We build assembly machines for small electrical parts and sell them to factories at home and abroad.
Each machine needs a compact pneumatic pick-and-place module that draws a part back, turns it through 90° and sets it down.

1. Volume: 1,000 a year.
2. Travel: the two lines of travel cross at a right angle. The tool stops 90 mm out from the crossing on each. The last 12 mm into each stop must be straight.
3. Load: 0.5 kg, gripper included. At either stop, the tool must press with 30 N at 6 bar.
4. Pace: there and back in 0.6 s, stopping within ±0.03 mm.
5. Setting: each stop separately, up to 5 mm shorter and by ±4°.
6. Supply: air at 4 to 8 bar from one double-acting valve, through M3 fittings. A 24 V signal with a visible lamp for each stop, for M8 three-pole cable sockets plugged in from behind.
7. Mounting: with the crossing as zero and the stops toward +X and −Y, our plate has M5 threads at (−77.5, −19), (−50, −30), (19, 77.5) and (30, 50) mm. The first and third carry 7 mm centring sleeves. Some machines need fixing from behind, with the cover on.
8. Gripper adapters: 3 mm pin, M3 thread, 3 mm pin, M3 thread, in line at 0, 7.5, 16.5 and 27.5 mm.
9. Room: the fixed body within 135 × 135 mm, 90 mm ahead of our plate and 35 mm behind it, where the plate is open except at the fixings. Moving parts stay within 130 mm of the crossing. Mass at most 1.5 kg.
10. Guarding: a cover over the front and the two sides that the tool passes. We guard its openings.
11. Duty: indoors, two shifts, 10 million cycles before wearing parts are changed.
12. Price: at most €650 each, with tooling under €40,000 in total.

# The design

**1. One drive makes the whole movement**

The brief allows one valve, so drawing back, turning and setting down must come from one air movement. A swivel drive with a cylinder on the slide would also work: a 10 mm bore gives 47 N at 6 bar. But it needs a second valve and a sequence, and its hoses would flex at every turn. It loses on supply and price.

I use a ball-guide rail whose carriage swivels about the crossing. A roller near the rail's tail follows a horseshoe track: a straight, an arc about the swivel axis, and a second straight. A slotted lever pushes the roller.

**2. The track sets the straight travel**

- The arc's radius is 61.5 mm, the corners' 15.5 mm, and the roller stops 26 mm from the axis.
- Straight travel is √(46² − 15.5²) − 26 = 17.3 mm, and 12.3 mm with the stroke set 5 mm shorter. Corners of 17 mm would leave only 10 mm there, too little for the required 12. A 55 mm arc would leave 10 mm even at full reach.
- The rail draws back 61.5 − 26 = 35.5 mm, so the part turns on a smaller radius.

**3. Where the lever's axis goes**

On the swivel axis, a lever couldn't push along the straights, which point at that axis. It must stand aside, on the diagonal. With 1.1 N·m, the thrust along the rail before losses is:

| Offset | Full reach | 6 mm shorter |
|---|---|---|
| 20 mm | 46 N | 30 N |
| 32 mm | 48 N | 41 N |
| 40 mm | 39 N | 38 N |

I take 32 mm. The lever then swings 253°, or about 840°/s for a 0.3 s pass.

**4. The air motor**

A rack and pinion is the alternative. On a 12 mm pinion, 253° takes 26.5 mm of travel, so rack and travel need 53 mm before the pistons are added. A vane motor does it in a body 46 mm across, behind the base plate and clear of the slide.

- Chamber radius 16 mm, hub radius 6 mm, width 21 mm. Torque: 0.6 × 21 × (16² − 6²)/2 = 1.39 N·m at 6 bar. I rate it at 1.1, which leaves 0.29 N·m for seal friction. A chamber 16 mm wide would press with only about 26 N once the stroke is set 5 mm shorter and the angle opened by 4°.
- The chamber allows 272°, so the vane never acts as the end stop.
- At 8 bar the rated torque rises to 1.47 N·m, and at full reach the lever pushes with 1.47/0.0229 = 64 N. Its contact lies 23.5 mm ahead of the front bearing's middle, which bends the 6 mm shaft to 64 × 23.5/21.2 = 71 MPa.
- The housings are 6061 aluminium, the shaft nickel-plated C45, the vane PA6-GF30 moulded onto the shaft, and the seals TPU.

**5. Two cam plates, so that each angle sets separately**

A single plate would fix both stops at 90° to each other. Two plates turn ±5° on a common guide ring, each moved by an M5 screw and clamped by three M4 screws. They overlap in thinner tongues, so the track stays closed at every setting.

The plates are 12 mm 16MnCr5, case-hardened for the rolling contact. The straights are 13.04 mm wide for a 13 mm roller; the corners widen this to 13.2 mm for the arc.

**6. Stopping without side play**

The 0.04 mm in the straight becomes 0.04 × 90/26 = 0.14 mm at the tool. So at the stops the roller is held against the inner flank:

- two springs on the lever draw a loading piece, and with it the roller, inward;
- a sprung pressure piece in each stop bracket pushes with about 20 N, 24 mm from the axis: 0.48 N·m;
- the stops stand 16.5 mm off the rail's centre, which adds about 0.7 N·m.

The payload's weight turns the rail with 4.9 N × 90 mm = 0.44 N·m, less than the last two together.

Each stop is an M6 shock absorber in the tail block. A screwed-on sleeve meets a hardened pad and gives the metal stop after 5 mm of damping. At 8 bar the drive adds 64 N × 5 mm = 0.32 J. The moving 0.65 kg adds about 0.05 J at 0.38 m/s, from the drive's mean speed, and its weight 0.03 J. The absorber takes 0.8 J. At full pace these 0.40 J come 6000 times an hour, and its maker must still confirm the 2400 J/h. Screwing the absorber forward shortens the slide's travel to that stop.

**7. Slide, stud and swivel**

- The guide is a bought size 9 ball guide with a 150 mm rail. Its front face takes the adapters directly, in holes drilled to order.
- Two hardened rollers on HK0608 needle bearings share one 6 mm stud, one in the track and one in the lever. Payload, stop and pressure piece load the track roller with about 17 + 41 + 18 = 76 N at 8 bar. At 90 N, which leaves a margin, the stud sees 90 × 17/21.2 = 72 MPa.
- The pivot, of 42CrMo4, runs in two 688 bearings. It carries about 70 N: 5 N of payload, 17 N of its reaction at the roller, 41 N from the off-centre stop, and a margin.

**8. Signals, air and gripper lines**

Magnets in the tail block work two switches in slotted rails under clear windows. The switch leads drop beside the brackets to M8 plugs sunk in the base plate. Two M3 ports sit on the motor's rear face. Gripper lines are tied to a sheet angle that swivels with the carriage.

**9. Making 1,000 a year**

Cast frames would need dies, and their bores would still have to be machined. The tooling limit decides against them.

- Milled from 6061: base plate, stop brackets, top plate, tail block.
- Milled, hardened and ground: cam plates, lever, stop element.
- Milled and reamed from 42CrMo4: loading piece. Its springs are coiled.
- Turned: guide ring, pivot, shaft, motor housings and flange, stud, rollers, setting screws, anchor pins, stop pads, spacer and sleeves. Pivot, shaft, housings and flange are then milled.
- Laser-cut and bent from 5052: cover and cable holder.
- Moulded: vane, two seals, windows.
- Extruded and sawn: sensor rails.
- Bought: guide, bearings, absorbers, plungers, switches, plugs, magnets and fasteners.

**10. Assembly and service**

1. Bond the guide ring into the base plate and fit the front swivel bearing.
2. Build, grease and leak-test the motor as a unit; screw it on from behind.
3. Fit the anchor pins, then the lower and upper cam plates with their setting screws.
4. Slide the hub sleeve onto the drive shaft. Place the stud with its track roller, then the sprung lever and the second roller.
5. Lower the slide with its pivot. Fit spacer, wave washer, rear bearing and nut from behind.
6. Fit the stud's nut from the front, then the centre plunger, top plate, cable holder and brackets.
7. Set angles, then strokes, then pressure pieces.
8. Fit switches and cover.

To change the motor, take off the cover and the lever's screw, then undo four screws from behind. Changing an end angle means taking off the cover.

**11. Check against the brief**

- Travel 90/90 mm: met. Straight travel: met, 17.3 mm at full reach and 17.3 − 5 = 12.3 mm with the stroke set 5 mm shorter.
- Payload 0.5 kg: not shown yet. The shaft's 71 MPa of bending comes with 35 MPa of torsion beside a sharp shoulder. Fatigue of shaft and stud is to be worked out; then to be tested at full pace.
- 30 N at the stop: not shown for the worst setting, with 13% taken off for losses. At full reach and 90° it is 47.6 × 0.87 = 41 N, with the stroke set 5 mm shorter 42.8 × 0.87 = 37 N, with the angle opened by 4° 43.7 × 0.87 = 38 N, and with both 38.9 × 0.87 = 34 N. The absorber's return spring takes up to 3 N more. The 31 N left in the last case is too close for guessed losses: they must be measured, and the chamber widened if they prove higher.
- 0.6 s cycle: to be tested.
- ±0.03 mm: to be tested. A side load that overcomes the flank loading finds the 0.14 mm.
- Setting: met, 6 mm and ±5°.
- Air, signals and plugs: met as interfaces, for snap-in sockets only; the buyer must say whether he uses these. Running at 4 bar is to be tested.
- Mounting and adapters: met. The base plate has M5 clearance holes at the four given points, with 7 mm seats at the first and third. The rail has 3 mm holes at 58.5 and 75 mm and M3 clearance holes at 66 and 86 mm. Four M4 threads serve fixing from behind. The M5 screws go in with the cover off and before an angle is opened, because the cam plate then overlaps their heads.
- Fixed body: missed behind, by the air fittings; without them met, 122.5 × 122.5 mm, 80.5 mm ahead and 34 mm behind. The fittings start from the motor's rear face at 31.5 mm and stand past the 35 mm. Unless the buyer grants that room, the ports must move to the rear housing's side, where its 6.5 mm floor can take M3 threads; this is still open.
- Moving parts: met; the centre plunger's end reaches 116 mm.
- Mass: met, about 1.36 kg.
- Cover: met. The cable holder's corner passes the cover's edge at the tool opening, which the machine guards.
- 10 million cycles: to be tested, seals first, because their friction is only estimated.
- Price and tooling: not costed; quotes for parts and moulds are needed before release. The single drive, machined frame and few moulds serve them.

The centre plunger is only a light spring against the top plate; it damps nothing.

design.py (build123d, millimetres) builds the pieces and their assembly, and ends with product, the parts list, where each made piece names the folder of its shop programs. Its other words: bodies: what moves as one, the first standing still; joins: how the copies of a body hold; joints: a tree, each at 0 in the pose drawn; stops: copies that meet at the end of a range; loops: pins that close a linkage; followers: pushed along until they touch; springs: their two ends; cables: drawn only; order: each copy with the way it comes from, and how far; show: about six seconds of the product at work; stands: false if it is held, hung or bolted down; mounted: what a wall, door or bench holds; pushed: stays until it is moved on; yearly: how many are made in a year; spec: the ratings, loads, sizes and flows of such a product; drives: what moves each axis; tools: tool points with their payload. Part 1 of 2:

FILE: design.py
"""Pneumatic 90 degree pick-and-place module with cover.

A vane motor swings a slotted lever. The lever drives a roller along a horseshoe track in two cam plates.
The roller sits at the tail of a ball-guide rail, whose carriage swivels on a second axis: the rail draws back, turns and goes out again.
Sizes are in the plate's frame: origin on the swivel axis in the base plate's rear face, Z toward the cover, X along the rail, Y up.
"""
from math import atan2, cos, degrees, hypot, radians, sin, sqrt

from build123d import *


# Axes and track
WALL = 38  # swivel axis to the outside of either side wall
DRIVE_OFFSET = 32  # swivel axis to drive axis, along the diagonal
TRACK_R, CORNER_R, TRACK_W = 61.5, 15.5, 13.2
STRAIGHT_W = 13.04  # the straights are ground to the roller, and widen to TRACK_W through the corners
ROLLER_END, OVERTRAVEL = 26, 1.5  # roller to swivel axis at the longest stroke, and the track beyond it
SWIVEL, END_SETTING = 90, 5
LEAD, PRESS, SLIP = 0.3, 0.02, 0.03  # lead-in chamfer, interference of a pressed pin, play of a spigot
SEAT_FIT, LIGHT_FIT, FLOAT = 0.012, 0.004, 0.01  # a bearing ring's interference in aluminium (N7) and in steel (K6), and the play of one that slides
CLEAR = {2: 2.4, 3: 3.4, 4: 4.5, 5: 5.5}  # clearance holes
PITCH = {2: 0.4, 2.5: 0.45, 3: 0.5, 4: 0.7, 5: 0.8, 6: 1}
FINE = 0.5  # pitch of the absorbers and plugs

# Base plate
BASE_T, RIM_R, RIM_END, FLAT_FROM, FLAT_TO, NOSE = 12, 84.5, -21, -69.5, -17, 15
MOUNT_HOLES, MOUNT_BORE, MOUNT_DEPTH = [(-77.5, -19), (-50, -30)], 10, 6
SLEEVE_D, SLEEVE_SEAT = 7, 1.6
REAR_FIXINGS = [(-67, -32.5), (-54.5, -20)]  # tapped M4, for screws from the machine's side with the cover on
ANCHOR_AT, ANCHOR_D, ANCHOR_H, ANCHOR_STEM, ANCHOR_L, ANCHOR_SLOT, ANCHOR_FLOOR = (-67, -26), 10.5, 3.2, 6, 8, 1.7, 0.8
SIDE_SCREWS, SIDE_TAP = (-60, -30), 7.5
PLUG_AT, PLUG_D, PLUG_WELL, PLUG_WELL_DEPTH = (-10, -24), 8, 11, 7  # M8 sensor plugs, sunk in the machine face
HEAD_BORE, HEAD_DEPTH = 6, 3.3  # counterbore for M3
DRIVE_TAP = 8.5  # blind threads for the motor's screws

# Cam plates; angles count from a plate's own straight toward the diagonal
CAM_T, CAM_R, CAM_END, CAM_FLOOR, CAM_ROOT, LAP, LAP_GAP = 12, 81, -9.5, 2.5, 0.5, 7, 0.1
LOBE_R, LOBE_ANGLE, LOBE_CORNER, LOBE_ROOT = 56, -28, 3, 4.5
WEB_ANGLE, COLLAR_D, COLLAR_GAP, COLLAR_PLAY = 39.5, 29, 0.5, 0.02  # a web leads to a closed collar round the guide ring
TONGUE_RAMP, RAMP_ANGLE = 0.2, 2.5  # both flanks fall back toward a tongue's end
EYE_R, EYE_W, EYE_ANGLE = 32.5, 19.5, 37  # opening for the drive shaft
LOWER_LAP, UPPER_LAP = (30.5, 52), (26, 49)  # where each tongue begins and ends
CLAMP_SLOTS = [(75.5, 0.5, 24.5), (51, -22.6, -12.1)]  # radius, from, to
CLAMP_SCREWS = [(75.5, 6), (75.5, 18.5), (51, -17.3)]
CLAMP_W, CLAMP_DEPTH = 7.8, 4
SET_X, SET_D, SET_L, SET_TAP, SET_DISC, SET_DISC_T, SET_KEY = -68, 5, 26, 16, 9.5, 1.5, 2.5

# Swivel bearing
RING_D, RING_SEAT, RING_REAR, RING_BORE = 22, 20, 5.5, 13
WAVE_D, WAVE_BORE, WAVE_H = 15.8, 12, 0.8  # wave washer at its working height
PIVOT_BEARING, DRIVE_BEARING = (8, 16, 5), (6, 15, 5)  # 688 and 696: bore, outside, width
PIVOT_SHOULDER, PIVOT_THREAD, PIVOT_END, PIVOT_RELIEF = 11, 6, 0.3, (4.6, 2)
PLATFORM_L, PLATFORM_W, PLATFORM_T, PLATFORM_CORNER = 18, 33, 3.5, 3
WASHER_T, NUT_T, SPACER_BORE = 1.6, 3, 8.1

# Ball guide, size 9; the rail's front face is the tool face
RAIL_W, RAIL_H, RAIL_FACE, RAIL_TAIL, RAIL_TIP = 9, 5.5, 42.5, -59, 91
RAIL_PITCH, RAIL_FIRST, RAIL_DOWELS, RAIL_HOLE, RAIL_BORE, RAIL_WEB = 20, -34, (58.5, 75), 3.5, 6, 2
GROOVE_AT, GROOVE_R = 1.6, 0.8
GUIDE_H, CARRIAGE_L, CARRIAGE_W, CARRIAGE_T, CARRIAGE_STEEL, CARRIAGE_HOLES, CARRIAGE_TAP = 10, 29, 20, 8, 19, (10, 15), 3
TOOL_AT = 90

# Top plate and cable holder
TOP_FRONT, TOP_SEAT, TOP_ROOF, TOP_TUNNEL, TOP_RIDGE = 65, 59, 54, 21, 20
TOP_NOSE, TOP_NOSE_W, TOP_NOSE_T, TOP_NOSE_ROOT, TOP_SCREWS = -29.5, 12, 7, 6.5, (11, 27)
HOLDER_T, HOLDER_W, HOLDER_H, HOLDER_FROM, HOLDER_TO, HOLDER_TAB, HOLDER_TAB_W = 1.5, 18, 11.5, 10, 28, -9, 10
HOLDER_Y, HOLDER_SCREWS, HOLDER_TAP, TIE_SLOT, TIE_GAP = -5.5, (-4, 4), 6, (6, 2), 5

# Tail block and what it carries
TAIL_FACE, TAIL_L, TAIL_REAR, WING_FRONT, WING, WING_BEVEL = -55, 16, 36.5, 48.5, 29, 6
POST_W, POST_FRONT, POST_ROOT, POST_BEVEL = 17, 65.8, 6, 3
NOTCH_FROM, NOTCH_TO, NOTCH_FLOOR = -52, -44.5, 58  # the post passes under the cover's edge here
TAIL_SCREW, TAIL_TAP, TAIL_PLAY = TAIL_FACE + TAIL_L / 2, 7.5, 0.12  # the seat takes the widest rail of a lot
TAIL_DOWEL_D, TAIL_DOWEL_GAP, TAIL_DOWEL_OUT, TAIL_DOWEL_GRIP, TAIL_DOWEL_SLOT = 2.5, 11, 3, 0.01, 2.8  # two dowels, pressed into the block, take the moment of the off-centre stops
ABSORBER_Y, ABSORBER_Z, PLUNGER_Z, PLUNGER_SET_BACK = 16.5, 42, 62, 2
ABSORBER_D, ABSORBER_L, ABSORBER_END, ABSORBER_END_L, ABSORBER_STROKE, ROD_D = 6, 47, 5.3, 12, 6, 2
ABSORBER_NOSE_L, ROD_GUIDE, PISTON_L = 1.8, 6, 2
LOCKNUT_AF, LOCKNUT_T = 8, 2
MAGNET_Y, MAGNET_Z, MAGNET_VENT = 25.5, 44, 3
MAGNET_D, MAGNET_L, MAGNET_POCKET = 5, 8, 5.05
STOP_X, STOP_SLEEVE_D, STOP_SLEEVE_L, STOP_SLEEVE_AF, STOP_FLATS_L = -30.5, 9, 7, 8, 3
STOP_PROUD, STOP_EYE, STOP_TAP = 1, 2.5, 5  # the sleeve's floor keeps so much of the absorber's stroke unused
ELEMENT_FROM, ELEMENT_TO, ELEMENT_T, ELEMENT_RAMP, ELEMENT_RAMP_L = -38, 0, 7.5, 1.2, 5

# Rollers and their stud
STUD_D, STUD_HEAD, STUD_HEAD_T, STUD_REAR, STUD_TIP, STUD_KEY = 6, 9, 1.3, 14.8, 55.5, 2
STUD_THREAD, STUD_THREAD_L, STUD_HOLE = 4, 7.5, 4.1
ROLLER_D, ROLLER_W, NEEDLE_D, ROLLER_PLAY = 13, 8, 10, 0.1  # on drawn cup needle bearings HK0608

# Lever and loading piece
LEVER_REAR, ARM_REAR, ARM_FRONT, ARM_W, ARM_FROM, ARM_TO, BOSS_D = 24.5, 29, 35, 20, 2, 39.2, 11
SLOT_FROM, SLOT_TO, SLOT_W = 20, 40.4, 13.12  # the roller runs from 20.6 to 40 over all settings of the cam plates
EAR_TO, EAR_ROOT = 7, 1.6
WAIST_AT, WAIST_W, WAIST_R = 14, 16.6, 12  # clears the carriage's corner at either end
LEVER_BORE, LEVER_SEAT, SHAFT_AF = 9.5, 32.5, 4.8
GUIDE_PIN_D, GUIDE_PIN_L, GUIDE_PIN_HEAD, GUIDE_PIN_Y, GUIDE_PIN_Z = 2.2, 43, (4, 2), 7.8, 26.6
LOADER_REAR, LOADER_T, LOADER_R, LOADER_ROOT, LOADER_PLAY = 24.4, 4.3, 4.5, 1.3, 0.1
YOKE_AT, YOKE_T = 9, 4  # the springs bear on a yoke, so far inboard of the stud
SPRING_D, SPRING_WIRE, SPRING_COILS, SPRING_FREE = 3.6, 0.3, 32, 52

# Vane motor
MOTOR_D, MOTOR_REAR, FLANGE_T, FLANGE_SPIGOT, FLANGE_FRONT, FLANGE_LIP, FLANGE_EYE = 46, -31.5, 2.5, 22, 11.8, 11, 13
FLANGE_D = 50  # leaves 1.5 screw diameters outside the bolt circle
SPLIT, CHAMBER_R, CHAMBER_W, CHAMBER_CORNER, DIVIDER_ANGLE = -14.5, 16, 21, 1.8, 44
SHAFT_D, SHAFT_HOLE, SHAFT_FRONT, SHAFT_TAP, KNURL_L = 8, 8.4, 32.3, 7, 10
CLIP_GROOVE, CLIP_D, CLIP_T, CLIP_PLAY, CLIP_GAP, SHAFT_STUB = 5, 11, 0.7, 0.05, 0.3, 2.5  # E-clip DIN 6799 behind the rear bearing
RING_RELIEF, END_FLOAT = 12, 0.5  # room for a bearing's inner ring, across and deep
HUB_D, HUB_GAP, VANE_T, VANE_ROOT = 12, 0.2, 4.5, 1.5
# The vane and its seal, measured in from the chamber's faces
VANE_EDGE, KEY_EDGE, KEY_T = 2.4, 1.6, 1  # the blade, and the rib on its edge that keys the seal
SQUEEZE, LIP_T, LIP_ROOT, LIP_BACK, WEB_T = 0.2, 0.6, 0.7, 1.4, 2.2  # each lip bends by SQUEEZE into the groove behind it
VALLEY, VALLEY_W = 0.25, 1  # between the two lips
CREST_W, CREST_FOOT, CREST_SQUEEZE = 0.25, 0.7, 0.15  # the ridge round each end of the hub
WIPER_GROOVE, WIPER_DEPTH, WIPER_CORNER, WIPER_GRIP, WIPER_LIPS, WIPER_WEB = 3.4, 3, 1.6, 0.1, 3, 1.2
BEAD_R, BEAD_D, BEAD_GROOVE, BEAD_DEPTH = 17.4, 1, 1.4, 0.78
BOLT_R, SCALLOP_W, SCALLOP_DEPTH, MOTOR_BEVEL = 20.3, 6, 7.5, 0.8
DOWEL_D, DOWEL_L, DOWEL_DEPTH, DOWEL_ANGLES = 2, 8, 4.5, (0, 160)  # not opposite, so that the halves close one way only
LOCATOR_OUT = 2.5  # a third dowel clocks the motor in the base plate
PORT_R, PORT_ANGLE, PORT_D, PORT_TAP, CHANNEL = 11.5, 19, 2.5, 4.5, 2.2  # M3 air ports
HUB_SLEEVE_NOSE, HUB_SLEEVE_BORE = (8.6, 1.2), 6.1

# Stop brackets
FOOT_FROM, FOOT_STEP, BRACKET_TO, FOOT_OUT, FOOT_END_IN, FOOT_IN, FOOT_FRONT = -42, -38.5, -19, -33, -28, -27, 35
HEAD_FROM, HEAD_IN, HEAD_FRONT, BRACKET_ROOT = -35, -24.5, 53.5, 3.5
STOP_NOSE_IN, STOP_NOSE_REAR, COVER_BOSS_REAR = -12, 37, 44
FOOT_SCREWS, FOOT_DOWEL, FOOT_Y, FOOT_TAP = (-35, -23), (-39.5, -30.5), -30, 8.5
PAD_D, PAD_T, PAD_STEM, PAD_L = 9, 2, 3, 4
PRESSER_X, PRESSER_Z, PRESSER_D, PRESSER_L, PRESSER_TAP, PRESSER_STROKE, PRESSER_PIN = -24, 47.5, 5, 13, 9.5, 2, 2.5
PRESSER_PRELOAD, PRESSER_CROWN, PRESSER_AF = 1, 4, 4
COVER_SCREW = (-26.5, 48.5)

# Sensor rails, slot for type 8 switches
SENSOR_Y, SENSOR_FROM, SENSOR_TO, SENSOR_W, SENSOR_H = -26.5, -72, -18, 9, 7
SENSOR_BACK, SENSOR_WALL, SENSOR_LIP, SENSOR_MOUTH = 2, 1.1, 1.2, 5.2
SENSOR_SCREWS, SENSOR_TAP = (-31.5, -22), 4.5
SWITCH_AT, SWITCH_L, LEAD_D = -41, 24, 2.5
LEAD_X, LEAD_BEND, LEAD_LEAN = -13.5, 8, 55  # a lead keeps beside its bracket, off the rail, and bows outward with slack for setting its switch

# Cover and windows
COVER_T, COVER_FRONT, COVER_BEND, COVER_CORNER, COVER_EAR = 2, 80, 4, -73.5, -36.5
WALL_TO, RELIEF_W, RELIEF_DEPTH = -20, 1, 0.5  # bend relief
CREASE_R, CREASE_ANGLE = 42, 20
COVER_HOLE, SINK_3, SINK_2 = 3.9, 6.72, 4.48
WINDOW_AT, WINDOW_L, WINDOW_W, WINDOW_PROUD = (-43.5, -25.5), 45, 8, 0.5
WINDOW_PLAY, WINDOW_FLANGE, WINDOW_WALL, WINDOW_DRAFT, WINDOW_COVE = 0.2, 2, 1.4, 0.08, 0.5
RIB_PITCH, RIB_COUNT, RIB_R, RIB_DEPTH = 1.3, 5, 0.6, 0.25

# Sizes that follow
SIDE = COVER_T - WALL
CAM_FRONT = BASE_T + CAM_T
DRIVE = (-DRIVE_OFFSET / sqrt(2), DRIVE_OFFSET / sqrt(2))
STRAIGHT = sqrt((TRACK_R - CORNER_R) ** 2 - CORNER_R**2)
CORNER_ANGLE = degrees(atan2(CORNER_R, STRAIGHT))
LEVER_ANGLE = degrees(atan2(-DRIVE[1], -ROLLER_END - DRIVE[0]))
SWING = 2 * (LEVER_ANGLE + 225)
REACH = hypot(DRIVE[1], ROLLER_END + DRIVE[0])
LONGEST_REACH = hypot(STRAIGHT + DRIVE[0], DRIVE[1] - CORNER_R) + CORNER_R
RAIL_REAR, CARRIAGE_FACE = RAIL_FACE - RAIL_H, RAIL_FACE - GUIDE_H
PLATFORM_REAR = CARRIAGE_FACE - PLATFORM_T
DRIVE_BEARING_AT = FLANGE_LIP - DRIVE_BEARING[2]
REAR_SHOULDER = MOTOR_REAR + DRIVE_BEARING[2]
SHAFT_REAR, CLIP_AT = MOTOR_REAR - SHAFT_STUB, MOTOR_REAR - CLIP_GAP - CLIP_T
PAD_SEAT, PLUG_L = STOP_X + PAD_T, BASE_T - 0.5
ROLLERS_AT = (STUD_REAR + STUD_HEAD_T + ROLLER_PLAY, RAIL_REAR - ROLLER_PLAY - ROLLER_W)
SPACER_L = CAM_FRONT - RING_REAR - 2 * PIVOT_BEARING[2]
STUD_SHANK, STUD_SHOULDER = STUD_D - 0.01, RAIL_FACE - RAIL_WEB
SPRING_FROM, SPRING_TO = REACH - YOKE_AT, ARM_FROM + GUIDE_PIN_L
PRESSER_NOSE = PRESSER_PRELOAD - PRESSER_STROKE - RAIL_W / 2
DAMPED = ABSORBER_STROKE - STOP_PROUD
CREASE_AT, CREASE_HALF = (RIM_R + RIM_END) / sqrt(2), (RIM_R - RIM_END) / sqrt(2)
CREASE_RUN = (CREASE_R + COVER_T / 2) * sin(radians(CREASE_ANGLE))
FLAP_L = (RIM_R - CREASE_AT - CREASE_RUN) / cos(radians(CREASE_ANGLE))
BEND_AT = SIDE + COVER_BEND
ON_BASE = (Align.CENTER, Align.CENTER, Align.MIN)
CUT = Mode.SUBTRACT


def polar(radius, angle):
    """A point about the swivel axis; the angle counts from the lower straight toward the upper."""
    return (-radius * cos(radians(angle)), radius * sin(radians(angle)))


def circle_point(radius, angle):
    return (radius * cos(radians(angle)), radius * sin(radians(angle)))


def twin(point):
    """The mirror image across the diagonal."""
    return (-point[1], -point[0], *point[2:])


def both(*points):
    return [*points, *map(twin, points)]


DIAGONAL = Plane((0, 0, 0), z_dir=(1, 1, 0))
BOLTS = [circle_point(BOLT_R, a) for a in (45, 135, 225, 315)]  # in the motor's frame, whose X points at the swivel axis
CLOSING_SCREWS = [circle_point(BOLT_R, a) for a in (90, 270)]
MOTOR_DOWELS = [circle_point(BOLT_R, a) for a in DOWEL_ANGLES]
LOCATOR = tuple(a + b for a, b in zip(DRIVE, circle_point(BOLT_R, DOWEL_ANGLES[1] - 45)))
PORTS = [circle_point(PORT_R, a) for a in (-PORT_ANGLE, PORT_ANGLE)]
DRIVE_TAPS = [(DRIVE[0] + x, DRIVE[1] + y) for x, y in (circle_point(BOLT_R, a) for a in (0, 90, 180, 270))]
CLAMP_TAPS = both(*(polar(*screw) for screw in CLAMP_SCREWS))
FOOT_HOLES = both(*((x, FOOT_Y) for x in FOOT_SCREWS))
CARRIAGE_TAPS = [(i * CARRIAGE_HOLES[0] / 2, j * CARRIAGE_HOLES[1] / 2) for i in (-1, 1) for j in (-1, 1)]
TOP_TAPS = [(i * TOP_SCREWS[0] / 2, j * TOP_SCREWS[1] / 2) for i in (-1, 1) for j in (-1, 1)]
TAIL_DOWELS = [TAIL_SCREW + way * TAIL_DOWEL_GAP / 2 for way in (-1, 1)]
THREADED_BODIES = [(-ABSORBER_Y, ABSORBER_Z), (ABSORBER_Y, ABSORBER_Z), (0, PLUNGER_Z)]
COVER_SCREWS = [*((x, BASE_T / 2) for x in SIDE_SCREWS), COVER_SCREW]


def step(diameter, start, end, mode=Mode.ADD):
    """A turned step or a bore along Z."""
    with Locations((0, 0, min(start, end))):
        Cylinder(diameter / 2, abs(end - start), align=ON_BASE, mode=mode)


def block(xs, ys, zs, mode=Mode.ADD):
    with Locations(tuple(sum(span) / 2 for span in (xs, ys, zs))):
        Box(*(abs(b - a) for a, b in (xs, ys, zs)), mode=mode)


def hole(diameter, depth, at, into, point=True):
    """A hole from a point on a face, along a direction; a blind one ends in the drill's point."""
    with Locations(Location(Plane(at, z_dir=into))):
        step(diameter, 0, depth, CUT)
        if point:
            with Locations((0, 0, depth)):
                Cone(diameter / 2, 0, 0.3 * diameter, align=ON_BASE, mode=CUT)


def tapped(size, depth, at, into, pitch=None):
    """A blind thread, drilled three pitches deeper."""
    pitch = pitch or PITCH[size]
    hole(size, depth, at, into, point=False)
    hole(size - pitch, depth + 3 * pitch, at, into)


def sink(diameter, at, into):
    """A 90 degree countersink or lead-in."""
    with Locations(Location(Plane(at, z_dir=into))):
        Cone(diameter / 2, 0, diameter / 2, align=ON_BASE, mode=CUT)


def socket(across_flats, start, end):
    """A hexagon socket along Z."""
    with BuildSketch(Plane.XY.offset(start)) as key:
        RegularPolygon(across_flats / 2, 6, major_radius=False)
    extrude(key.sketch, end - start, mode=CUT)


def rims(part, *circles):
    """The round edges of the given (diameter, z)."""
    return [e for e in part.edges().filter_by(GeomType.CIRCLE) for d, z in circles if abs(2 * e.radius - d) < 1e-3 and abs(e.arc_center.Z - z) < 1e-3]


def corners(sketch, *points):
    return [sketch.vertices().sort_by_distance((*p, 0))[0] for p in points]


def arc_slot(radius, start, end, width):
    with BuildSketch() as slot:
        SlotArc(CenterArc((0, 0), radius, 180 - end, end - start, mode=Mode.PRIVATE), width)
    return slot.sketch


# ---------------------------------------------------------------- frame


def make_base_plate():
    with BuildPart() as plate:
        with BuildSketch():
            with BuildLine():
                edge = [(-RIM_R, 0), (-RIM_R, RIM_END), (FLAT_FROM, SIDE), (FLAT_TO, SIDE)]
                Polyline(edge)
                Polyline([twin(p) for p in edge])
                ThreePointArc(edge[-1], (NOSE, -NOSE), twin(edge[-1]))
                ThreePointArc(edge[0], polar(RIM_R, 45), twin(edge[0]))
            make_face()
        extrude(amount=BASE_T)
        # seats of the guide ring and the drive flange
        step(RING_SEAT, 0, BASE_T, CUT)
        with Locations(DRIVE):
            step(FLANGE_SPIGOT, 0, BASE_T, CUT)
        chamfer(rims(plate, (RING_SEAT, BASE_T), (FLANGE_SPIGOT, 0)), LEAD)
        # machine face: four M5 screws, two centring sleeves
        with Locations(Plane.XY.offset(BASE_T)):
            with Locations(*both(*MOUNT_HOLES)):
                CounterBoreHole(CLEAR[5] / 2, MOUNT_BORE / 2, MOUNT_DEPTH)
        with Locations(*both(MOUNT_HOLES[0])):
            step(SLEEVE_D, 0, SLEEVE_SEAT, CUT)
        for diameter, places in ((4, both(*REAR_FIXINGS)), (ANCHOR_STEM, both(ANCHOR_AT)), (4, CLAMP_TAPS), (PLUG_D, both(PLUG_AT)), (CLEAR[3], FOOT_HOLES)):
            with Locations(*places):
                step(diameter, 0, BASE_T, CUT)
        with Locations(*FOOT_HOLES):
            step(HEAD_BORE, 0, HEAD_DEPTH, CUT)
        with Locations(*both(PLUG_AT)):
            step(PLUG_WELL, 0, PLUG_WELL_DEPTH, CUT)
        for at in both(FOOT_DOWEL):
            hole(DOWEL_D, DOWEL_DEPTH + 1, (*at, BASE_T), (0, 0, -1))
        for at in DRIVE_TAPS:
            tapped(3, DRIVE_TAP, (*at, 0), (0, 0, 1))
        hole(DOWEL_D + SLIP, LOCATOR_OUT + 1.5, (*LOCATOR, 0), (0, 0, 1))
        chamfer(rims(plate, (ANCHOR_STEM, BASE_T), (SLEEVE_D, 0)), LEAD)
        for x in SIDE_SCREWS:
            for at, into in zip(both((x, SIDE, BASE_T / 2)), both((0, 1, 0))):
                tapped(3, SIDE_TAP, at, into)
    return plate.part


def flank(side):
    """One side of the track, 1 the outer and -1 the inner: where its straight begins and ends, where its corner ends, and the radii of corner and arc."""
    corner, arc = CORNER_R + side * STRAIGHT_W / 2, TRACK_R + side * TRACK_W / 2
    straight, y = sqrt((arc - corner) ** 2 - CORNER_R**2), -side * STRAIGHT_W / 2
    return (OVERTRAVEL - ROLLER_END, y), (-straight, y), polar(arc, degrees(atan2(CORNER_R, straight))), corner, arc


def track(tongue_end):
    """The roller's way through one cam plate: straight, corner, and an arc about the swivel axis. Corner and arc are finished before hardening"""
    with BuildSketch() as groove:
        with BuildLine():
            ends = []
            for side in (1, -1):
                start, bend, bend_end, corner, arc = flank(side)
                ramp, run_out = polar(arc, tongue_end - RAMP_ANGLE), arc + side * 2 * TONGUE_RAMP
                Line(start, bend)
                RadiusArc(bend, bend_end, corner)
                RadiusArc(bend_end, ramp, arc)
                Line(ramp, polar(run_out, tongue_end + RAMP_ANGLE))
                RadiusArc(polar(run_out, tongue_end + RAMP_ANGLE), polar(run_out, SWIVEL), run_out)
                ends.append((start, polar(run_out, SWIVEL)))
            SagittaArc(ends[1][0], ends[0][0], STRAIGHT_W / 2)
            SagittaArc(ends[0][1], ends[1][1], TRACK_W / 2 + 2 * TONGUE_RAMP)
        make_face()
    return groove.sketch


def cam_outline(tongue_end):
    lobe_root = (-sqrt(LOBE_R**2 - CAM_END**2), CAM_END)
    with BuildSketch() as outline:
        with BuildLine():
            Line((0, 0), polar(LOBE_R, LOBE_ANGLE))
            RadiusArc(polar(LOBE_R, LOBE_ANGLE), lobe_root, LOBE_R)
            Polyline(lobe_root, (-CAM_R, CAM_END), (-CAM_R, 0))
            RadiusArc((-CAM_R, 0), polar(CAM_R, tongue_end), CAM_R)
            Polyline(polar(CAM_R, tongue_end), polar(EYE_R, tongue_end), polar(EYE_R, WEB_ANGLE), (0, 0))
        make_face()
        fillet(corners(outline, polar(LOBE_R, LOBE_ANGLE)), LOBE_CORNER)
        fillet(corners(outline, lobe_root), LOBE_ROOT)
        Circle(COLLAR_D / 2)
        fillet(corners(outline, *(polar(COLLAR_D / 2, angle) for angle in (LOBE_ANGLE, WEB_ANGLE))), LOBE_ROOT)
        Circle(RING_D / 2, mode=CUT)
        add(arc_slot(EYE_R, EYE_ANGLE, SWIVEL, EYE_W), mode=CUT)
    return outline.sketch


def lap_area(lap):
    """Where the other plate's tongue and collar lie over or under this plate's."""
    with BuildSketch() as sector:
        Polygon((0, 0), polar(2 * CAM_R, SWIVEL), polar(2 * CAM_R, lap[0]), align=None)
        Circle(COLLAR_D / 2 + COLLAR_GAP)
    return sector.sketch


def recess(sketch, floor, way):
    """The room above or below a floor of a hardened piece, with rounded roots."""
    with BuildPart(mode=Mode.PRIVATE) as room:
        extrude(Pos(Z=floor) * sketch, CAM_T, dir=(0, 0, way))
        fillet(room.edges().filter_by_position(Axis.Z, floor, floor), CAM_ROOT)
    return room.part


def cam_plate(lap, upper):
    with BuildPart() as cam:
        extrude(cam_outline(lap[1]), CAM_T, dir=(0, 0, 1))
        add(recess(track(lap[1]), CAM_FLOOR, 1), mode=CUT)
        way = -1 if upper else 1
        add(recess(lap_area(lap), LAP - way * LAP_GAP, way), mode=CUT)
        for slot in CLAMP_SLOTS:
            extrude(arc_slot(*slot, CLEAR[4]), CAM_T, dir=(0, 0, 1), mode=CUT)
            add(recess(arc_slot(*slot, CLAMP_W), CAM_T - CLAMP_DEPTH, 1), mode=CUT)
        tapped(SET_D, SET_TAP, (SET_X, CAM_END, CAM_T / 2), (0, 1, 0))
        if upper:
            mirror(about=DIAGONAL, mode=Mode.REPLACE)
    return cam.part


def make_lower_cam_plate():
    return cam_plate(LOWER_LAP, upper=False)


def make_upper_cam_plate():
    return cam_plate(UPPER_LAP, upper=True)


def make_guide_ring():
    """Carries the collars of both cam plates and houses the swivel bearings; the rear bearing slides in its seat, against a wave washer"""
    tight, sliding, width = PIVOT_BEARING[1] - LIGHT_FIT, PIVOT_BEARING[1] + FLOAT, PIVOT_BEARING[2]
    journal, spigot = RING_D - COLLAR_PLAY, RING_SEAT - SLIP  # the spigot is bonded, so that the bearing inside it keeps its play
    with BuildPart() as ring:
        step(journal, BASE_T, CAM_FRONT)
        step(spigot, RING_REAR, BASE_T)
        step(RING_BORE, RING_REAR, CAM_FRONT, CUT)
        step(sliding, RING_REAR, RING_REAR + width + WAVE_H, CUT)
        step(tight, CAM_FRONT - width, CAM_FRONT, CUT)
        chamfer(rims(ring, (spigot, RING_REAR), (sliding, RING_REAR), (tight, CAM_FRONT)), LEAD)
        chamfer(rims(ring, (journal, CAM_FRONT)), 2 * LEAD)
    return ring.part


def make_setting_screw():
    """Its disc runs in the anchor pin, so that it moves the cam plate both ways."""
    with BuildPart() as screw:
        step(SET_DISC, -SET_DISC_T / 2, SET_DISC_T / 2)
        step(SET_D, 0, SET_L)
        chamfer(rims(screw, (SET_DISC, -SET_DISC_T / 2), (SET_DISC, SET_DISC_T / 2)), LEAD)
        chamfer(rims(screw, (SET_D, SET_L)), 2 * LEAD)
        socket(SET_KEY, -SET_DISC_T / 2, SET_KEY - SET_DISC_T / 2)
        hole(SET_KEY, SET_KEY + 1, (0, 0, -SET_DISC_T / 2), (0, 0, 1))
    return screw.part


def make_anchor_pin():
    stem = ANCHOR_STEM - 0.04  # swivels in the base plate
    with BuildPart() as pin:
        step(ANCHOR_D, 0, ANCHOR_H)
        step(stem, -ANCHOR_L, 0)
        chamfer(rims(pin, (ANCHOR_D, ANCHOR_H), (stem, -ANCHOR_L)), LEAD)
        block((-ANCHOR_D, ANCHOR_D), (-ANCHOR_SLOT / 2, ANCHOR_SLOT / 2), (ANCHOR_FLOOR, ANCHOR_H), CUT)
    return pin.part


def stop_bracket(upper):
    """Carries a stop pad, a pressure piece, a sensor rail and one screw of the cover."""
    with BuildPart() as bracket:
        with BuildSketch(Plane.XZ.offset(WALL - COVER_T)) as side:
            Polygon((FOOT_FROM, BASE_T), (BRACKET_TO, BASE_T), (BRACKET_TO, HEAD_FRONT), (HEAD_FROM, HEAD_FRONT), (HEAD_FROM, FOOT_FRONT), (FOOT_FROM, FOOT_FRONT), align=None)
            fillet(side.vertices().sort_by_distance((HEAD_FROM, FOOT_FRONT, 0))[0], BRACKET_ROOT)
        extrude(amount=SIDE - STOP_NOSE_IN)
        everywhere = (FOOT_FROM, BRACKET_TO)
        block(everywhere, (SIDE, FOOT_OUT), (BASE_T, COVER_BOSS_REAR), CUT)
        block((FOOT_FROM, HEAD_FROM), (FOOT_IN, STOP_NOSE_IN), (BASE_T, HEAD_FRONT), CUT)
        block(everywhere, (FOOT_IN, STOP_NOSE_IN), (BASE_T, STOP_NOSE_REAR), CUT)  # the lever's tip passes here
        block((FOOT_FROM, PAD_SEAT), (HEAD_IN, STOP_NOSE_IN), (BASE_T, HEAD_FRONT), CUT)
        block((FOOT_FROM, FOOT_STEP), (FOOT_END_IN, FOOT_IN), (BASE_T, HEAD_FRONT), CUT)  # room to set the cam plate
        for x in FOOT_SCREWS:
            tapped(3, FOOT_TAP, (x, FOOT_Y, BASE_T), (0, 0, 1))
        hole(DOWEL_D, DOWEL_DEPTH, (*FOOT_DOWEL, BASE_T), (0, 0, 1))
        for x in SENSOR_SCREWS:
            tapped(2, SENSOR_TAP, (x, SENSOR_Y, HEAD_FRONT), (0, 0, -1))
        tapped(3, SIDE_TAP, (COVER_SCREW[0], SIDE, COVER_SCREW[1]), (0, 1, 0))
        tapped(PRESSER_D, PRESSER_TAP, (PRESSER_X, STOP_NOSE_IN, PRESSER_Z), (0, -1, 0))
        hole(PAD_STEM, BRACKET_TO - PAD_SEAT, (PAD_SEAT, -ABSORBER_Y, ABSORBER_Z), (1, 0, 0), point=False)
        sink(PAD_STEM + 2 * LEAD, (PAD_SEAT, -ABSORBER_Y, ABSORBER_Z), (1, 0, 0))
        if upper:
            mirror(about=DIAGONAL, mode=Mode.REPLACE)
    return bracket.part


def make_lower_stop_bracket():
    return stop_bracket(upper=False)


def make_upper_stop_bracket():
    return stop_bracket(upper=True)


def make_stop_pad():
    """The anvil for an absorber and its stop sleeve"""
    stem = PAD_STEM + PRESS
    with BuildPart() as pad:
        step(PAD_D, 0, PAD_T)
        step(stem, -PAD_L, 0)
        chamfer(rims(pad, (PAD_D, PAD_T), (stem, -PAD_L)), LEAD)
    return pad.part


def sensor_section():
    with BuildSketch() as section:
        Rectangle(SENSOR_W, SENSOR_H, align=(Align.CENTER, Align.MIN))
        fillet(section.vertices(), 0.4)
        with Locations((0, SENSOR_BACK)):
            RectangleRounded(SENSOR_W - 2 * SENSOR_WALL, SENSOR_H - SENSOR_BACK - SENSOR_LIP, 0.3, align=(Align.CENTER, Align.MIN), mode=CUT)
        with Locations((0, SENSOR_H)):
            Rectangle(SENSOR_MOUTH, 3 * SENSOR_LIP, mode=CUT)
    return section.sketch


def make_sensor_rail():
    with BuildPart() as rail:
        extrude(Plane.YZ.offset(SENSOR_FROM) * sensor_section(), SENSOR_TO - SENSOR_FROM, dir=(1, 0, 0))
        for x in SENSOR_SCREWS:
            hole(CLEAR[2], SENSOR_BACK, (x, 0, 0), (0, 0, 1), point=False)
            sink(SINK_2, (x, 0, SENSOR_BACK), (0, 0, -1))
    return rail.part


def cover_face():
    """The flat part of the cover, between the crease and the two side bends."""
    relief, ear = (WALL_TO, BEND_AT + RELIEF_DEPTH), (WALL_TO + RELIEF_W, COVER_EAR)
    with BuildSketch() as face:
        with BuildLine():
            Line((-RIM_R, RIM_END), twin((-RIM_R, RIM_END)))
            ThreePointArc((FLAT_TO, COVER_EAR), (NOSE, -NOSE), twin((FLAT_TO, COVER_EAR)))
            edge = [(-RIM_R, RIM_END), (COVER_CORNER, BEND_AT), (WALL_TO, BEND_AT), relief]
            relief_end = [relief, (WALL_TO + RELIEF_W / 2, relief[1] + RELIEF_W / 2), (ear[0], relief[1])]
            for way in (tuple, twin):
                Polyline([way(p) for p in edge])
                ThreePointArc([way(p) for p in relief_end])
                Polyline(way(relief_end[-1]), way(ear), way((FLAT_TO, COVER_EAR)))
        make_face()
        for at, turn in zip(both(WINDOW_AT), (0, 90)):
            with Locations(at):
                Ellipse(WINDOW_L / 2, WINDOW_W / 2, turn, mode=CUT)
    return face.sketch


def crease_plane(angle):
    """The cut through the crease at an angle from its start: X along the crease, Y outward, Z onward."""
    onward, outward = (*polar(cos(radians(angle)), 45), -sin(radians(angle))), (*polar(sin(radians(angle)), 45), cos(radians(angle)))
    centre = Vector(*polar(CREASE_AT, 45), COVER_FRONT - COVER_T - CREASE_R)
    return Plane(centre + Vector(outward) * (CREASE_R + COVER_T / 2), Vector(outward).cross(Vector(onward)), onward)


def make_cover():
    with BuildPart() as cover:
        extrude(Pos(Z=COVER_FRONT - COVER_T) * cover_face(), COVER_T, dir=(0, 0, 1))
        # crease and flap
        for k in range(5):
            with BuildSketch(crease_plane(CREASE_ANGLE * k / 4)):
                Rectangle(2 * (CREASE_HALF - CREASE_RUN * k / 4), COVER_T)
        loft()
        end, half = crease_plane(CREASE_ANGLE), CREASE_HALF - CREASE_RUN
        with BuildSketch(Plane(end.origin, -end.x_dir, end.y_dir)):
            with BuildLine():
                ThreePointArc((-half, 0), (0, FLAP_L), (half, 0))
                Line((-half, 0), (half, 0))
            make_face()
        extrude(amount=COVER_T / 2, both=True)
        # side walls; the clipped corner runs out through the bend
        bend_z, outside = COVER_FRONT - COVER_T - COVER_BEND, COVER_BEND + COVER_T
        with BuildPart() as wall:
            with BuildSketch(Plane.YZ.offset(COVER_CORNER - 1)):
                with Locations((BEND_AT, bend_z)):
                    Circle(outside)
                    Circle(COVER_BEND, mode=CUT)
                    Rectangle(outside, outside, align=(Align.MAX, Align.MIN), mode=Mode.INTERSECT)
            extrude(amount=WALL_TO - COVER_CORNER + 1)
            for k in range(-1, 8):
                end = COVER_CORNER + (FLAT_FROM - COVER_CORNER) * k / 6
                with BuildSketch(Plane((end, BEND_AT, bend_z), (-1, 0, 0), (0, *circle_point(1, 15 * k)))):
                    with Locations((0, COVER_BEND / 2)):
                        Rectangle(2 * outside, outside, align=(Align.MIN, Align.MIN))
            loft(mode=CUT)
            block((FLAT_FROM, WALL_TO), (-WALL, SIDE), (0, bend_z))
            for x, z in COVER_SCREWS:
                hole(COVER_HOLE, COVER_T, (x, -WALL, z), (0, 1, 0), point=False)
                sink(SINK_3, (x, -WALL, z), (0, 1, 0))
        mirror(wall.part, about=DIAGONAL)
    return cover.part


def oval(grow, z):
    with BuildSketch(Plane.XY.offset(z)) as outline:
        Ellipse(WINDOW_L / 2 + grow, WINDOW_W / 2 + grow)
    return outline.sketch


def make_window():
    """A ribbed lens over a switch's lamp; its flange is bonded inside the cover."""
    top = COVER_T + WINDOW_PROUD
    with BuildPart() as window:
        loft([oval(WINDOW_FLANGE, -WINDOW_WALL), oval(WINDOW_FLANGE - WINDOW_DRAFT, 0)])
        loft([oval(-WINDOW_PLAY, 0), oval(-WINDOW_PLAY - WINDOW_DRAFT, top)])
        inside, ceiling = -WINDOW_WALL - 2 * WINDOW_DRAFT, top - WINDOW_WALL
        cove = [oval(inside - WINDOW_COVE * (1 - c), ceiling - WINDOW_COVE * (1 - s)) for c, s in (circle_point(1, a) for a in (0, 30, 60, 90))]
        loft([oval(-WINDOW_WALL, -WINDOW_WALL), *cove], ruled=True, mode=CUT)
        with BuildSketch(Plane.YZ):
            with Locations((0, top + RIB_R - RIB_DEPTH)):
                with GridLocations(RIB_PITCH, 0, RIB_COUNT, 1):
                    Circle(RIB_R)
        extrude(amount=WINDOW_L / 2, both=True, mode=CUT)
    return window.part


# ---------------------------------------------------------------- vane motor


def make_drive_flange():
    """Centres the motor in the base plate and holds its front bearing; a flat, flush with the housing, lets the rear swivel bearing pass"""
    spigot, seat = FLANGE_SPIGOT - SLIP, DRIVE_BEARING[1] - SEAT_FIT
    with BuildPart() as flange:
        step(FLANGE_D, -FLANGE_T, 0)
        step(spigot, 0, FLANGE_FRONT)
        step(FLANGE_EYE, -FLANGE_T, FLANGE_FRONT, CUT)
        step(seat, -FLANGE_T, FLANGE_LIP, CUT)
        chamfer(rims(flange, (spigot, FLANGE_FRONT), (seat, -FLANGE_T), (FLANGE_D, -FLANGE_T)), LEAD)
        block((MOTOR_D / 2, FLANGE_D), (-FLANGE_D, FLANGE_D), (-FLANGE_T, 0), CUT)
        with Locations(*BOLTS):
            step(CLEAR[3], -FLANGE_T, 0, CUT)
        with Locations(MOTOR_DOWELS[1]):
            step(CLEAR[2], -FLANGE_T, 0, CUT)
    return flange.part


def chamber():
    """The room that the vane sweeps, with the divider between its two ends and the groove for the hub's wiper; its mouth stays sharp, as the lips cross the joint"""
    apex = VANE_T / 2 / sin(radians(DIVIDER_ANGLE))
    tips = [(apex + x, y) for x, y in (circle_point(2 * CHAMBER_R, a) for a in (-DIVIDER_ANGLE, DIVIDER_ANGLE))]
    with BuildSketch() as room:
        Circle(CHAMBER_R)
        Polygon((apex, 0), *tips, align=None, mode=CUT)
        fillet(corners(room, *tips), CHAMBER_CORNER)
        Circle(HUB_D / 2 + HUB_GAP)
        RectangleRounded(HUB_D / 2 + WIPER_DEPTH, WIPER_GROOVE, WIPER_CORNER, align=(Align.MIN, Align.CENTER))
    return room.sketch


def channels():
    """The air's way from each port into its end of the chamber"""
    with BuildSketch() as ways:
        for (x, y), way in zip(PORTS, (-1, 1)):
            dx, dy = circle_point(PORT_R / 2.5, way * (90 + DIVIDER_ANGLE))
            SlotCenterPoint((x + dx / 2, y + dy / 2), (x, y), CHANNEL)
    return ways.sketch


def make_front_housing():
    """Its spigot enters the flange and holds the front bearing's outer ring"""
    spigot = DRIVE_BEARING[1] - 0.04
    with BuildPart() as housing:
        step(MOTOR_D, SPLIT, -FLANGE_T)
        step(spigot, -FLANGE_T, DRIVE_BEARING_AT)
        step(SHAFT_HOLE, SPLIT, DRIVE_BEARING_AT, CUT)
        step(RING_RELIEF, DRIVE_BEARING_AT - END_FLOAT, DRIVE_BEARING_AT, CUT)
        chamfer(rims(housing, (spigot, DRIVE_BEARING_AT), (MOTOR_D, -FLANGE_T), (MOTOR_D, SPLIT)), LEAD)
        extrude(Pos(Z=SPLIT) * chamber(), CHAMBER_W / 2, dir=(0, 0, 1), mode=CUT)
        with BuildSketch(Plane.XY.offset(SPLIT)):
            Circle(BEAD_R + BEAD_GROOVE / 2)
            Circle(BEAD_R - BEAD_GROOVE / 2, mode=CUT)
            Rectangle(BEAD_R, BEAD_GROOVE, align=(Align.MIN, Align.CENTER))
        extrude(amount=BEAD_DEPTH, mode=CUT)
        for diameter, places in ((CLEAR[3], BOLTS), (3, CLOSING_SCREWS), (DOWEL_D, MOTOR_DOWELS)):
            with Locations(*places):
                step(diameter, SPLIT, -FLANGE_T, CUT)
    return housing.part


def scallops():
    with BuildSketch() as heads:
        for x, y in (*BOLTS, *CLOSING_SCREWS):
            outward = 1 + SCALLOP_W / 2 / BOLT_R
            SlotCenterPoint((x * outward, y * outward), (x, y), SCALLOP_W)
    return heads.sketch


def make_rear_housing():
    seat = DRIVE_BEARING[1] - SEAT_FIT
    with BuildPart() as housing:
        step(MOTOR_D, MOTOR_REAR, SPLIT)
        step(SHAFT_HOLE, MOTOR_REAR, SPLIT, CUT)
        step(seat, MOTOR_REAR, REAR_SHOULDER, CUT)
        step(RING_RELIEF, REAR_SHOULDER, REAR_SHOULDER + END_FLOAT, CUT)  # only the bearing's outer ring meets the shoulder
        chamfer(rims(housing, (MOTOR_D, SPLIT), (seat, MOTOR_REAR)), LEAD)
        chamfer(rims(housing, (MOTOR_D, MOTOR_REAR)), MOTOR_BEVEL)
        extrude(Pos(Z=SPLIT) * chamber(), CHAMBER_W / 2, dir=(0, 0, -1), mode=CUT)
        extrude(Pos(Z=SPLIT) * channels(), CHANNEL, dir=(0, 0, -1), mode=CUT)
        with Locations(*PORTS):  # M3 air ports
            step(PORT_D, MOTOR_REAR, SPLIT, CUT)
            step(3, MOTOR_REAR, MOTOR_REAR + PORT_TAP, CUT)
        with Locations(*BOLTS, *CLOSING_SCREWS):
            step(CLEAR[3], MOTOR_REAR, SPLIT, CUT)
        extrude(Pos(Z=MOTOR_REAR) * scallops(), SCALLOP_DEPTH, dir=(0, 0, 1), mode=CUT)
        for at in MOTOR_DOWELS:
            hole(DOWEL_D + FLOAT, DOWEL_DEPTH + 1, (*at, SPLIT), (0, 0, -1))
    return housing.part


def make_drive_shaft():
    """Knurled under the vane; two flats drive the lever. The front bearing locates it, and it slides in the rear one, which a clip keeps in the motor"""
    journal, sliding, shoulder = DRIVE_BEARING[0], DRIVE_BEARING[0] - FLOAT, REAR_SHOULDER + END_FLOAT
    with BuildPart() as shaft:
        step(sliding, SHAFT_REAR, shoulder)
        step(journal, DRIVE_BEARING_AT, SHAFT_FRONT)
        step(SHAFT_D, shoulder, DRIVE_BEARING_AT)
        chamfer(rims(shaft, (sliding, SHAFT_REAR), (journal, SHAFT_FRONT), (SHAFT_D, shoulder), (SHAFT_D, DRIVE_BEARING_AT)), LEAD)
        step(journal, CLIP_AT, CLIP_AT + CLIP_T + CLIP_PLAY, CUT)
        step(CLIP_GROOVE, CLIP_AT, CLIP_AT + CLIP_T + CLIP_PLAY)
        for way in (-1, 1):
            block((-journal, journal), (way * (SHAFT_AF - SLIP) / 2, way * journal), (LEVER_REAR - LEAD, SHAFT_FRONT), CUT)
        tapped(3, SHAFT_TAP, (0, 0, SHAFT_FRONT), (0, 0, -1))
    return shaft.part


def between_floors(gap):
    """The two levels that lie so far inside the chamber's floors."""
    return (SPLIT - CHAMBER_W / 2 + gap, SPLIT + CHAMBER_W / 2 - gap)


def blade(*sections):
    """A body across the blade through sections (y, gap), each so far inside the chamber's wall and floors."""
    with BuildPart(mode=Mode.PRIVATE) as body:
        for y, gap in sections:
            with BuildSketch(Plane.XZ.offset(-y)):
                with Locations((0, SPLIT)):
                    Rectangle(sqrt(CHAMBER_R**2 - y**2) - gap, CHAMBER_W - 2 * gap, align=(Align.MIN, Align.CENTER))
        loft(ruled=True)
    return body.part


def make_vane():
    """Moulded onto the shaft; the blade runs into the hub in fillets, and a rib round its edge keys the seal"""
    with BuildPart() as vane:
        with BuildSketch(Plane.XY.offset(SPLIT)) as plan:
            Circle(HUB_D / 2)
            Rectangle(CHAMBER_R - VANE_EDGE, VANE_T, align=(Align.MIN, Align.CENTER))
            fillet(corners(plan, (HUB_D / 2, VANE_T / 2), (HUB_D / 2, -VANE_T / 2)), VANE_ROOT)
        extrude(amount=CHAMBER_W / 2 - VANE_EDGE, both=True)
        block((0, CHAMBER_R - KEY_EDGE), (-KEY_T / 2, KEY_T / 2), between_floors(KEY_EDGE))
        step(HUB_D, *between_floors(KEY_EDGE))
        step(SHAFT_D, *between_floors(0), CUT)
    return vane.part


def make_vane_seal():
    """Polyurethane of 85 Shore A, moulded round the vane: a thin lip toward each side of the blade, which the air presses on, and a ridge round each end of the hub; drawn unsqueezed"""
    side, hub = VANE_T / 2, HUB_D / 2
    with BuildPart() as seal:
        add(blade((-side, -SQUEEZE), (-VALLEY_W / 2, VALLEY), (VALLEY_W / 2, VALLEY), (side, -SQUEEZE)))
        for way in (-1, 1):
            groove = blade((way * WEB_T / 2, LIP_ROOT), (way * side, LIP_T - SQUEEZE)) - blade((way * WEB_T / 2, LIP_BACK), (way * side, LIP_BACK))
            add(groove, mode=CUT)
        step(HUB_D, *between_floors(-1), CUT)
        with BuildSketch(Plane.XZ):
            cap = [(SHAFT_D / 2, KEY_EDGE), (hub, KEY_EDGE), (hub, -CREST_SQUEEZE), (hub - CREST_W, -CREST_SQUEEZE), (hub - CREST_FOOT, LIP_ROOT), (SHAFT_D / 2, LIP_ROOT)]
            for end in (0, 1):
                Polygon(*((radius, between_floors(gap)[end]) for radius, gap in cap[:: 2 * end - 1]), align=None)
        revolve()
        add(make_vane(), mode=CUT)
    return seal.part


def wiper_section():
    """A foot that grips the divider's groove, and a thin lip toward each side that lies on the vane's hub"""
    hub = HUB_D / 2
    edge, foot = sqrt(hub**2 - (WIPER_LIPS / 2) ** 2) - SQUEEZE, hub + LIP_BACK
    half = [(hub + VALLEY, VALLEY_W / 3), (edge, WIPER_LIPS / 2), (edge + LIP_T, WIPER_LIPS / 2), (hub + LIP_ROOT, WIPER_WEB / 2), (foot, WIPER_WEB / 2)]
    with BuildSketch() as section:
        RectangleRounded(hub + WIPER_DEPTH, WIPER_GROOVE + 2 * WIPER_GRIP, WIPER_CORNER, align=(Align.MIN, Align.CENTER))
        Rectangle(2 * foot, HUB_D, mode=CUT)
        Polygon(*((x, -y) for x, y in half), *reversed(half), align=None)
    return section.sketch


def make_housing_seal():
    """A bead round the chamber and across the divider, in one with the wiper on the vane's hub; drawn unsqueezed"""
    foot, level, ends = HUB_D / 2 + WIPER_DEPTH - BEAD_D, SPLIT + BEAD_DEPTH / 2, between_floors(-SQUEEZE)
    with BuildPart() as seal:
        with Locations((0, 0, level)):
            Torus(BEAD_R, BEAD_D / 2)
        with BuildSketch(Plane.YZ.offset(foot)):
            with Locations((0, level)):
                Circle(BEAD_D / 2 - 0.01)
        extrude(amount=BEAD_R - foot)
        extrude(Pos(Z=ends[0]) * wiper_section(), ends[1] - ends[0], dir=(0, 0, 1))
    return seal.part


def make_hub_sleeve():
    """Clamps the front bearing's inner ring under the lever."""
    nose, bore = HUB_SLEEVE_NOSE, HUB_SLEEVE_BORE
    with BuildPart() as sleeve:
        step(nose[0], FLANGE_LIP, FLANGE_LIP + nose[1])
        step(BOSS_D, FLANGE_LIP + nose[1], LEVER_REAR)
        step(bore, FLANGE_LIP, LEVER_REAR, CUT)
        chamfer(rims(sleeve, (bore, FLANGE_LIP), (BOSS_D, FLANGE_LIP + nose[1])), LEAD)
    return sleeve.part


# ---------------------------------------------------------------- lever


def shaft_eye():
    with BuildSketch() as eye:
        Circle(DRIVE_BEARING[0] / 2 + 0.02)
        Rectangle(ARM_W, SHAFT_AF, mode=Mode.INTERSECT)
    return eye.sketch


def lever_arm():
    with BuildSketch() as arm:
        SlotCenterPoint(((ARM_FROM + ARM_TO) / 2, 0), (ARM_TO, 0), ARM_W)
        with Locations(*((WAIST_AT, way * (WAIST_W / 2 + WAIST_R)) for way in (-1, 1))):
            Circle(WAIST_R, mode=CUT)
    return arm.sketch


def lever_slot():
    with BuildSketch() as slot:
        SlotCenterPoint(((SLOT_FROM + SLOT_TO) / 2, 0), (SLOT_TO, 0), SLOT_W)
    return slot.sketch

def round_the_boss():
    """What is cut away behind the arm, which leaves the hub and two ears for the guide pins."""
    with BuildSketch() as room:
        Circle(2 * ARM_TO)
        Circle(BOSS_D / 2, mode=CUT)
        Rectangle(ARM_FROM, BOSS_D, align=(Align.MIN, Align.CENTER), mode=CUT)
        with Locations((ARM_FROM, 0)):
            Rectangle(EAR_TO - ARM_FROM, ARM_W + 2 * EAR_ROOT, align=(Align.MIN, Align.CENTER), mode=CUT)
        fillet(corners(room, *((ARM_FROM, way * BOSS_D / 2) for way in (-1, 1))), EAR_ROOT)
    return room.sketch


def make_lever():
    with BuildPart() as lever:
        extrude(Pos(Z=LEVER_REAR) * lever_arm(), ARM_FRONT - LEVER_REAR, dir=(0, 0, 1))
        add(recess(round_the_boss(), ARM_REAR, -1), mode=CUT)
        extrude(Pos(Z=ARM_REAR) * lever_slot(), ARM_FRONT - ARM_REAR, dir=(0, 0, 1), mode=CUT)
        extrude(Pos(Z=LEVER_REAR) * shaft_eye(), ARM_FRONT - LEVER_REAR, dir=(0, 0, 1), mode=CUT)
        sink(DRIVE_BEARING[0] + 2 * LEAD, (0, 0, LEVER_REAR), (0, 0, 1))
        step(LEVER_BORE, LEVER_SEAT, ARM_FRONT, CUT)
        for way in (-1, 1):
            hole(GUIDE_PIN_D + SLIP, EAR_TO, (EAR_TO, way * GUIDE_PIN_Y, GUIDE_PIN_Z), (-1, 0, 0), point=False)
    return lever.part


def make_loading_piece():
    """Slides on the lever's two headed pins, which keep it captive; its springs draw the roller against the track's inner flank"""
    eye = STUD_D + LOADER_PLAY
    with BuildPart() as piece:
        with BuildSketch(Plane.XY.offset(LOADER_REAR)) as plate:
            Circle(LOADER_R)
            Rectangle(YOKE_AT, 2 * LOADER_R, align=(Align.MAX, Align.CENTER))
            with Locations((-YOKE_AT, 0)):
                Rectangle(YOKE_T, ARM_W, align=(Align.MAX, Align.CENTER))
            fillet(corners(plate, (-YOKE_AT, LOADER_R), (-YOKE_AT, -LOADER_R)), LOADER_ROOT)
            Circle(eye / 2, mode=CUT)
        extrude(amount=LOADER_T)
        for way in (-1, 1):
            hole(GUIDE_PIN_D + LOADER_PLAY, YOKE_T, (-YOKE_AT, way * GUIDE_PIN_Y, GUIDE_PIN_Z), (-1, 0, 0), point=False)
            sink(GUIDE_PIN_D + 2 * LEAD, (-YOKE_AT, way * GUIDE_PIN_Y, GUIDE_PIN_Z), (-1, 0, 0))
        chamfer(rims(piece, (eye, LOADER_REAR)), LEAD)
    return piece.part


def make_spring():
    with BuildPart() as spring:
        step(SPRING_D, 0, SPRING_TO - SPRING_FROM)
        step(SPRING_D - 2 * SPRING_WIRE, 0, SPRING_TO - SPRING_FROM, CUT)
    return spring.part


def make_roller():
    """A hardened tyre on a needle bearing; one runs in the track, one in the lever"""
    bore = NEEDLE_D - SEAT_FIT
    with BuildPart() as tyre:
        step(ROLLER_D, 0, ROLLER_W)
        step(bore, 0, ROLLER_W, CUT)
        chamfer(rims(tyre, (ROLLER_D, 0), (ROLLER_D, ROLLER_W), (bore, ROLLER_W)), LEAD)
    return tyre.part


def make_roller_stud():
    """Carries both rollers; its shank fits a counterbore of the rail, and a nut draws its shoulder home while a key holds its end"""
    with BuildPart() as stud:
        step(STUD_HEAD, STUD_REAR, STUD_REAR + STUD_HEAD_T)
        step(STUD_SHANK, STUD_REAR, STUD_SHOULDER)
        step(STUD_THREAD, STUD_SHOULDER, STUD_TIP)
        chamfer(rims(stud, (STUD_SHANK, STUD_SHOULDER), (STUD_THREAD, STUD_TIP)), LEAD)
        fillet(rims(stud, (STUD_THREAD, STUD_SHOULDER)), LEAD)
        socket(STUD_KEY, STUD_TIP - STUD_KEY, STUD_TIP)
        hole(STUD_KEY, STUD_KEY + 0.5, (0, 0, STUD_TIP), (0, 0, -1))
    return stud.part


# ---------------------------------------------------------------- swivel carrier


def make_pivot():
    """Journal and platform for the carriage"""
    journal, journal_end = PIVOT_BEARING[0], RING_REAR + LEAD
    with BuildPart() as pivot:
        with BuildSketch(Plane.XY.offset(PLATFORM_REAR)):
            RectangleRounded(PLATFORM_L, PLATFORM_W, PLATFORM_CORNER)
        extrude(amount=PLATFORM_T)
        step(PIVOT_SHOULDER, CAM_FRONT, PLATFORM_REAR)
        step(journal, journal_end, CAM_FRONT)
        step(PIVOT_RELIEF[0], journal_end - PIVOT_RELIEF[1], journal_end)
        step(PIVOT_THREAD, PIVOT_END, journal_end - PIVOT_RELIEF[1])
        chamfer(rims(pivot, (journal, journal_end), (PIVOT_SHOULDER, CAM_FRONT)), LEAD)
        chamfer(rims(pivot, (PIVOT_THREAD, PIVOT_END)), 2 * LEAD)
        for diameter, places in ((CLEAR[3], CARRIAGE_TAPS), (3, TOP_TAPS)):
            with Locations(*places):
                step(diameter, PLATFORM_REAR, CARRIAGE_FACE, CUT)
    return pivot.part


def make_bearing_spacer():
    """Between the inner rings of the swivel bearings"""
    with BuildPart() as spacer:
        step(PIVOT_SHOULDER, 0, SPACER_L)
        step(SPACER_BORE, 0, SPACER_L, CUT)
        chamfer(rims(spacer, (SPACER_BORE, SPACER_L)), 2 * LEAD)
    return spacer.part


def make_top_plate():
    """Bridges the guide; its nose meets the centre plunger"""
    ends = (-PLATFORM_L / 2, PLATFORM_L / 2)
    with BuildPart() as top:
        with BuildSketch(Plane.XY.offset(CARRIAGE_FACE)) as plan:
            RectangleRounded(PLATFORM_L, PLATFORM_W, PLATFORM_CORNER)
            with Locations((TOP_NOSE / 2, 0)):
                Rectangle(-TOP_NOSE, TOP_NOSE_W)
            fillet(corners(plan, *((ends[0], way * TOP_NOSE_W / 2) for way in (-1, 1))), TOP_NOSE_ROOT)
        extrude(amount=TOP_FRONT - CARRIAGE_FACE)
        block((TOP_NOSE, ends[0]), (-PLATFORM_W, PLATFORM_W), (CARRIAGE_FACE, TOP_FRONT - TOP_NOSE_T), CUT)
        block(ends, (-TOP_TUNNEL / 2, TOP_TUNNEL / 2), (CARRIAGE_FACE, TOP_ROOF), CUT)
        for way in (-1, 1):
            block((TOP_NOSE, ends[1]), (way * TOP_RIDGE / 2, way * PLATFORM_W), (TOP_SEAT, TOP_FRONT), CUT)
        with Locations(*TOP_TAPS):
            step(CLEAR[3], CARRIAGE_FACE, TOP_FRONT, CUT)
        for x in HOLDER_SCREWS:
            tapped(3, HOLDER_TAP, (x, HOLDER_Y, TOP_FRONT), (0, 0, -1))
    return top.part


def holder_openings():
    """Screw holes, and slots for a cable tie"""
    with BuildSketch() as openings:
        with Locations(*((x, 0) for x in HOLDER_SCREWS)):
            Circle(CLEAR[3] / 2)
        with Locations(*(((HOLDER_FROM + HOLDER_TO) / 2, way * TIE_GAP / 2) for way in (-1, 1))):
            SlotOverall(*TIE_SLOT)
    return openings.sketch


def holder_tab():
    with BuildSketch() as tab:
        with Locations(((HOLDER_TAB + HOLDER_FROM) / 2, 0)):
            Rectangle(HOLDER_FROM - HOLDER_TAB, HOLDER_TAB_W)
        fillet(tab.vertices().group_by(Axis.X)[0], 2 * HOLDER_T)
    return tab.sketch


def make_cable_holder():
    with BuildPart() as holder:
        with BuildSketch(Plane.YZ.offset(HOLDER_FROM)):
            with Locations((-HOLDER_W / 2, 0)):
                RectangleRounded(2 * HOLDER_W, 2 * HOLDER_H, 2 * HOLDER_T, align=(Align.MIN, Align.MIN))
            offset(amount=-HOLDER_T, mode=CUT)
            Rectangle(HOLDER_W, HOLDER_H, align=(Align.CENTER, Align.MIN), mode=Mode.INTERSECT)
        extrude(amount=HOLDER_TO - HOLDER_FROM)
        extrude(holder_tab(), HOLDER_T, dir=(0, 0, 1))
        extrude(holder_openings(), HOLDER_T, dir=(0, 0, 1), mode=CUT)
    return holder.part
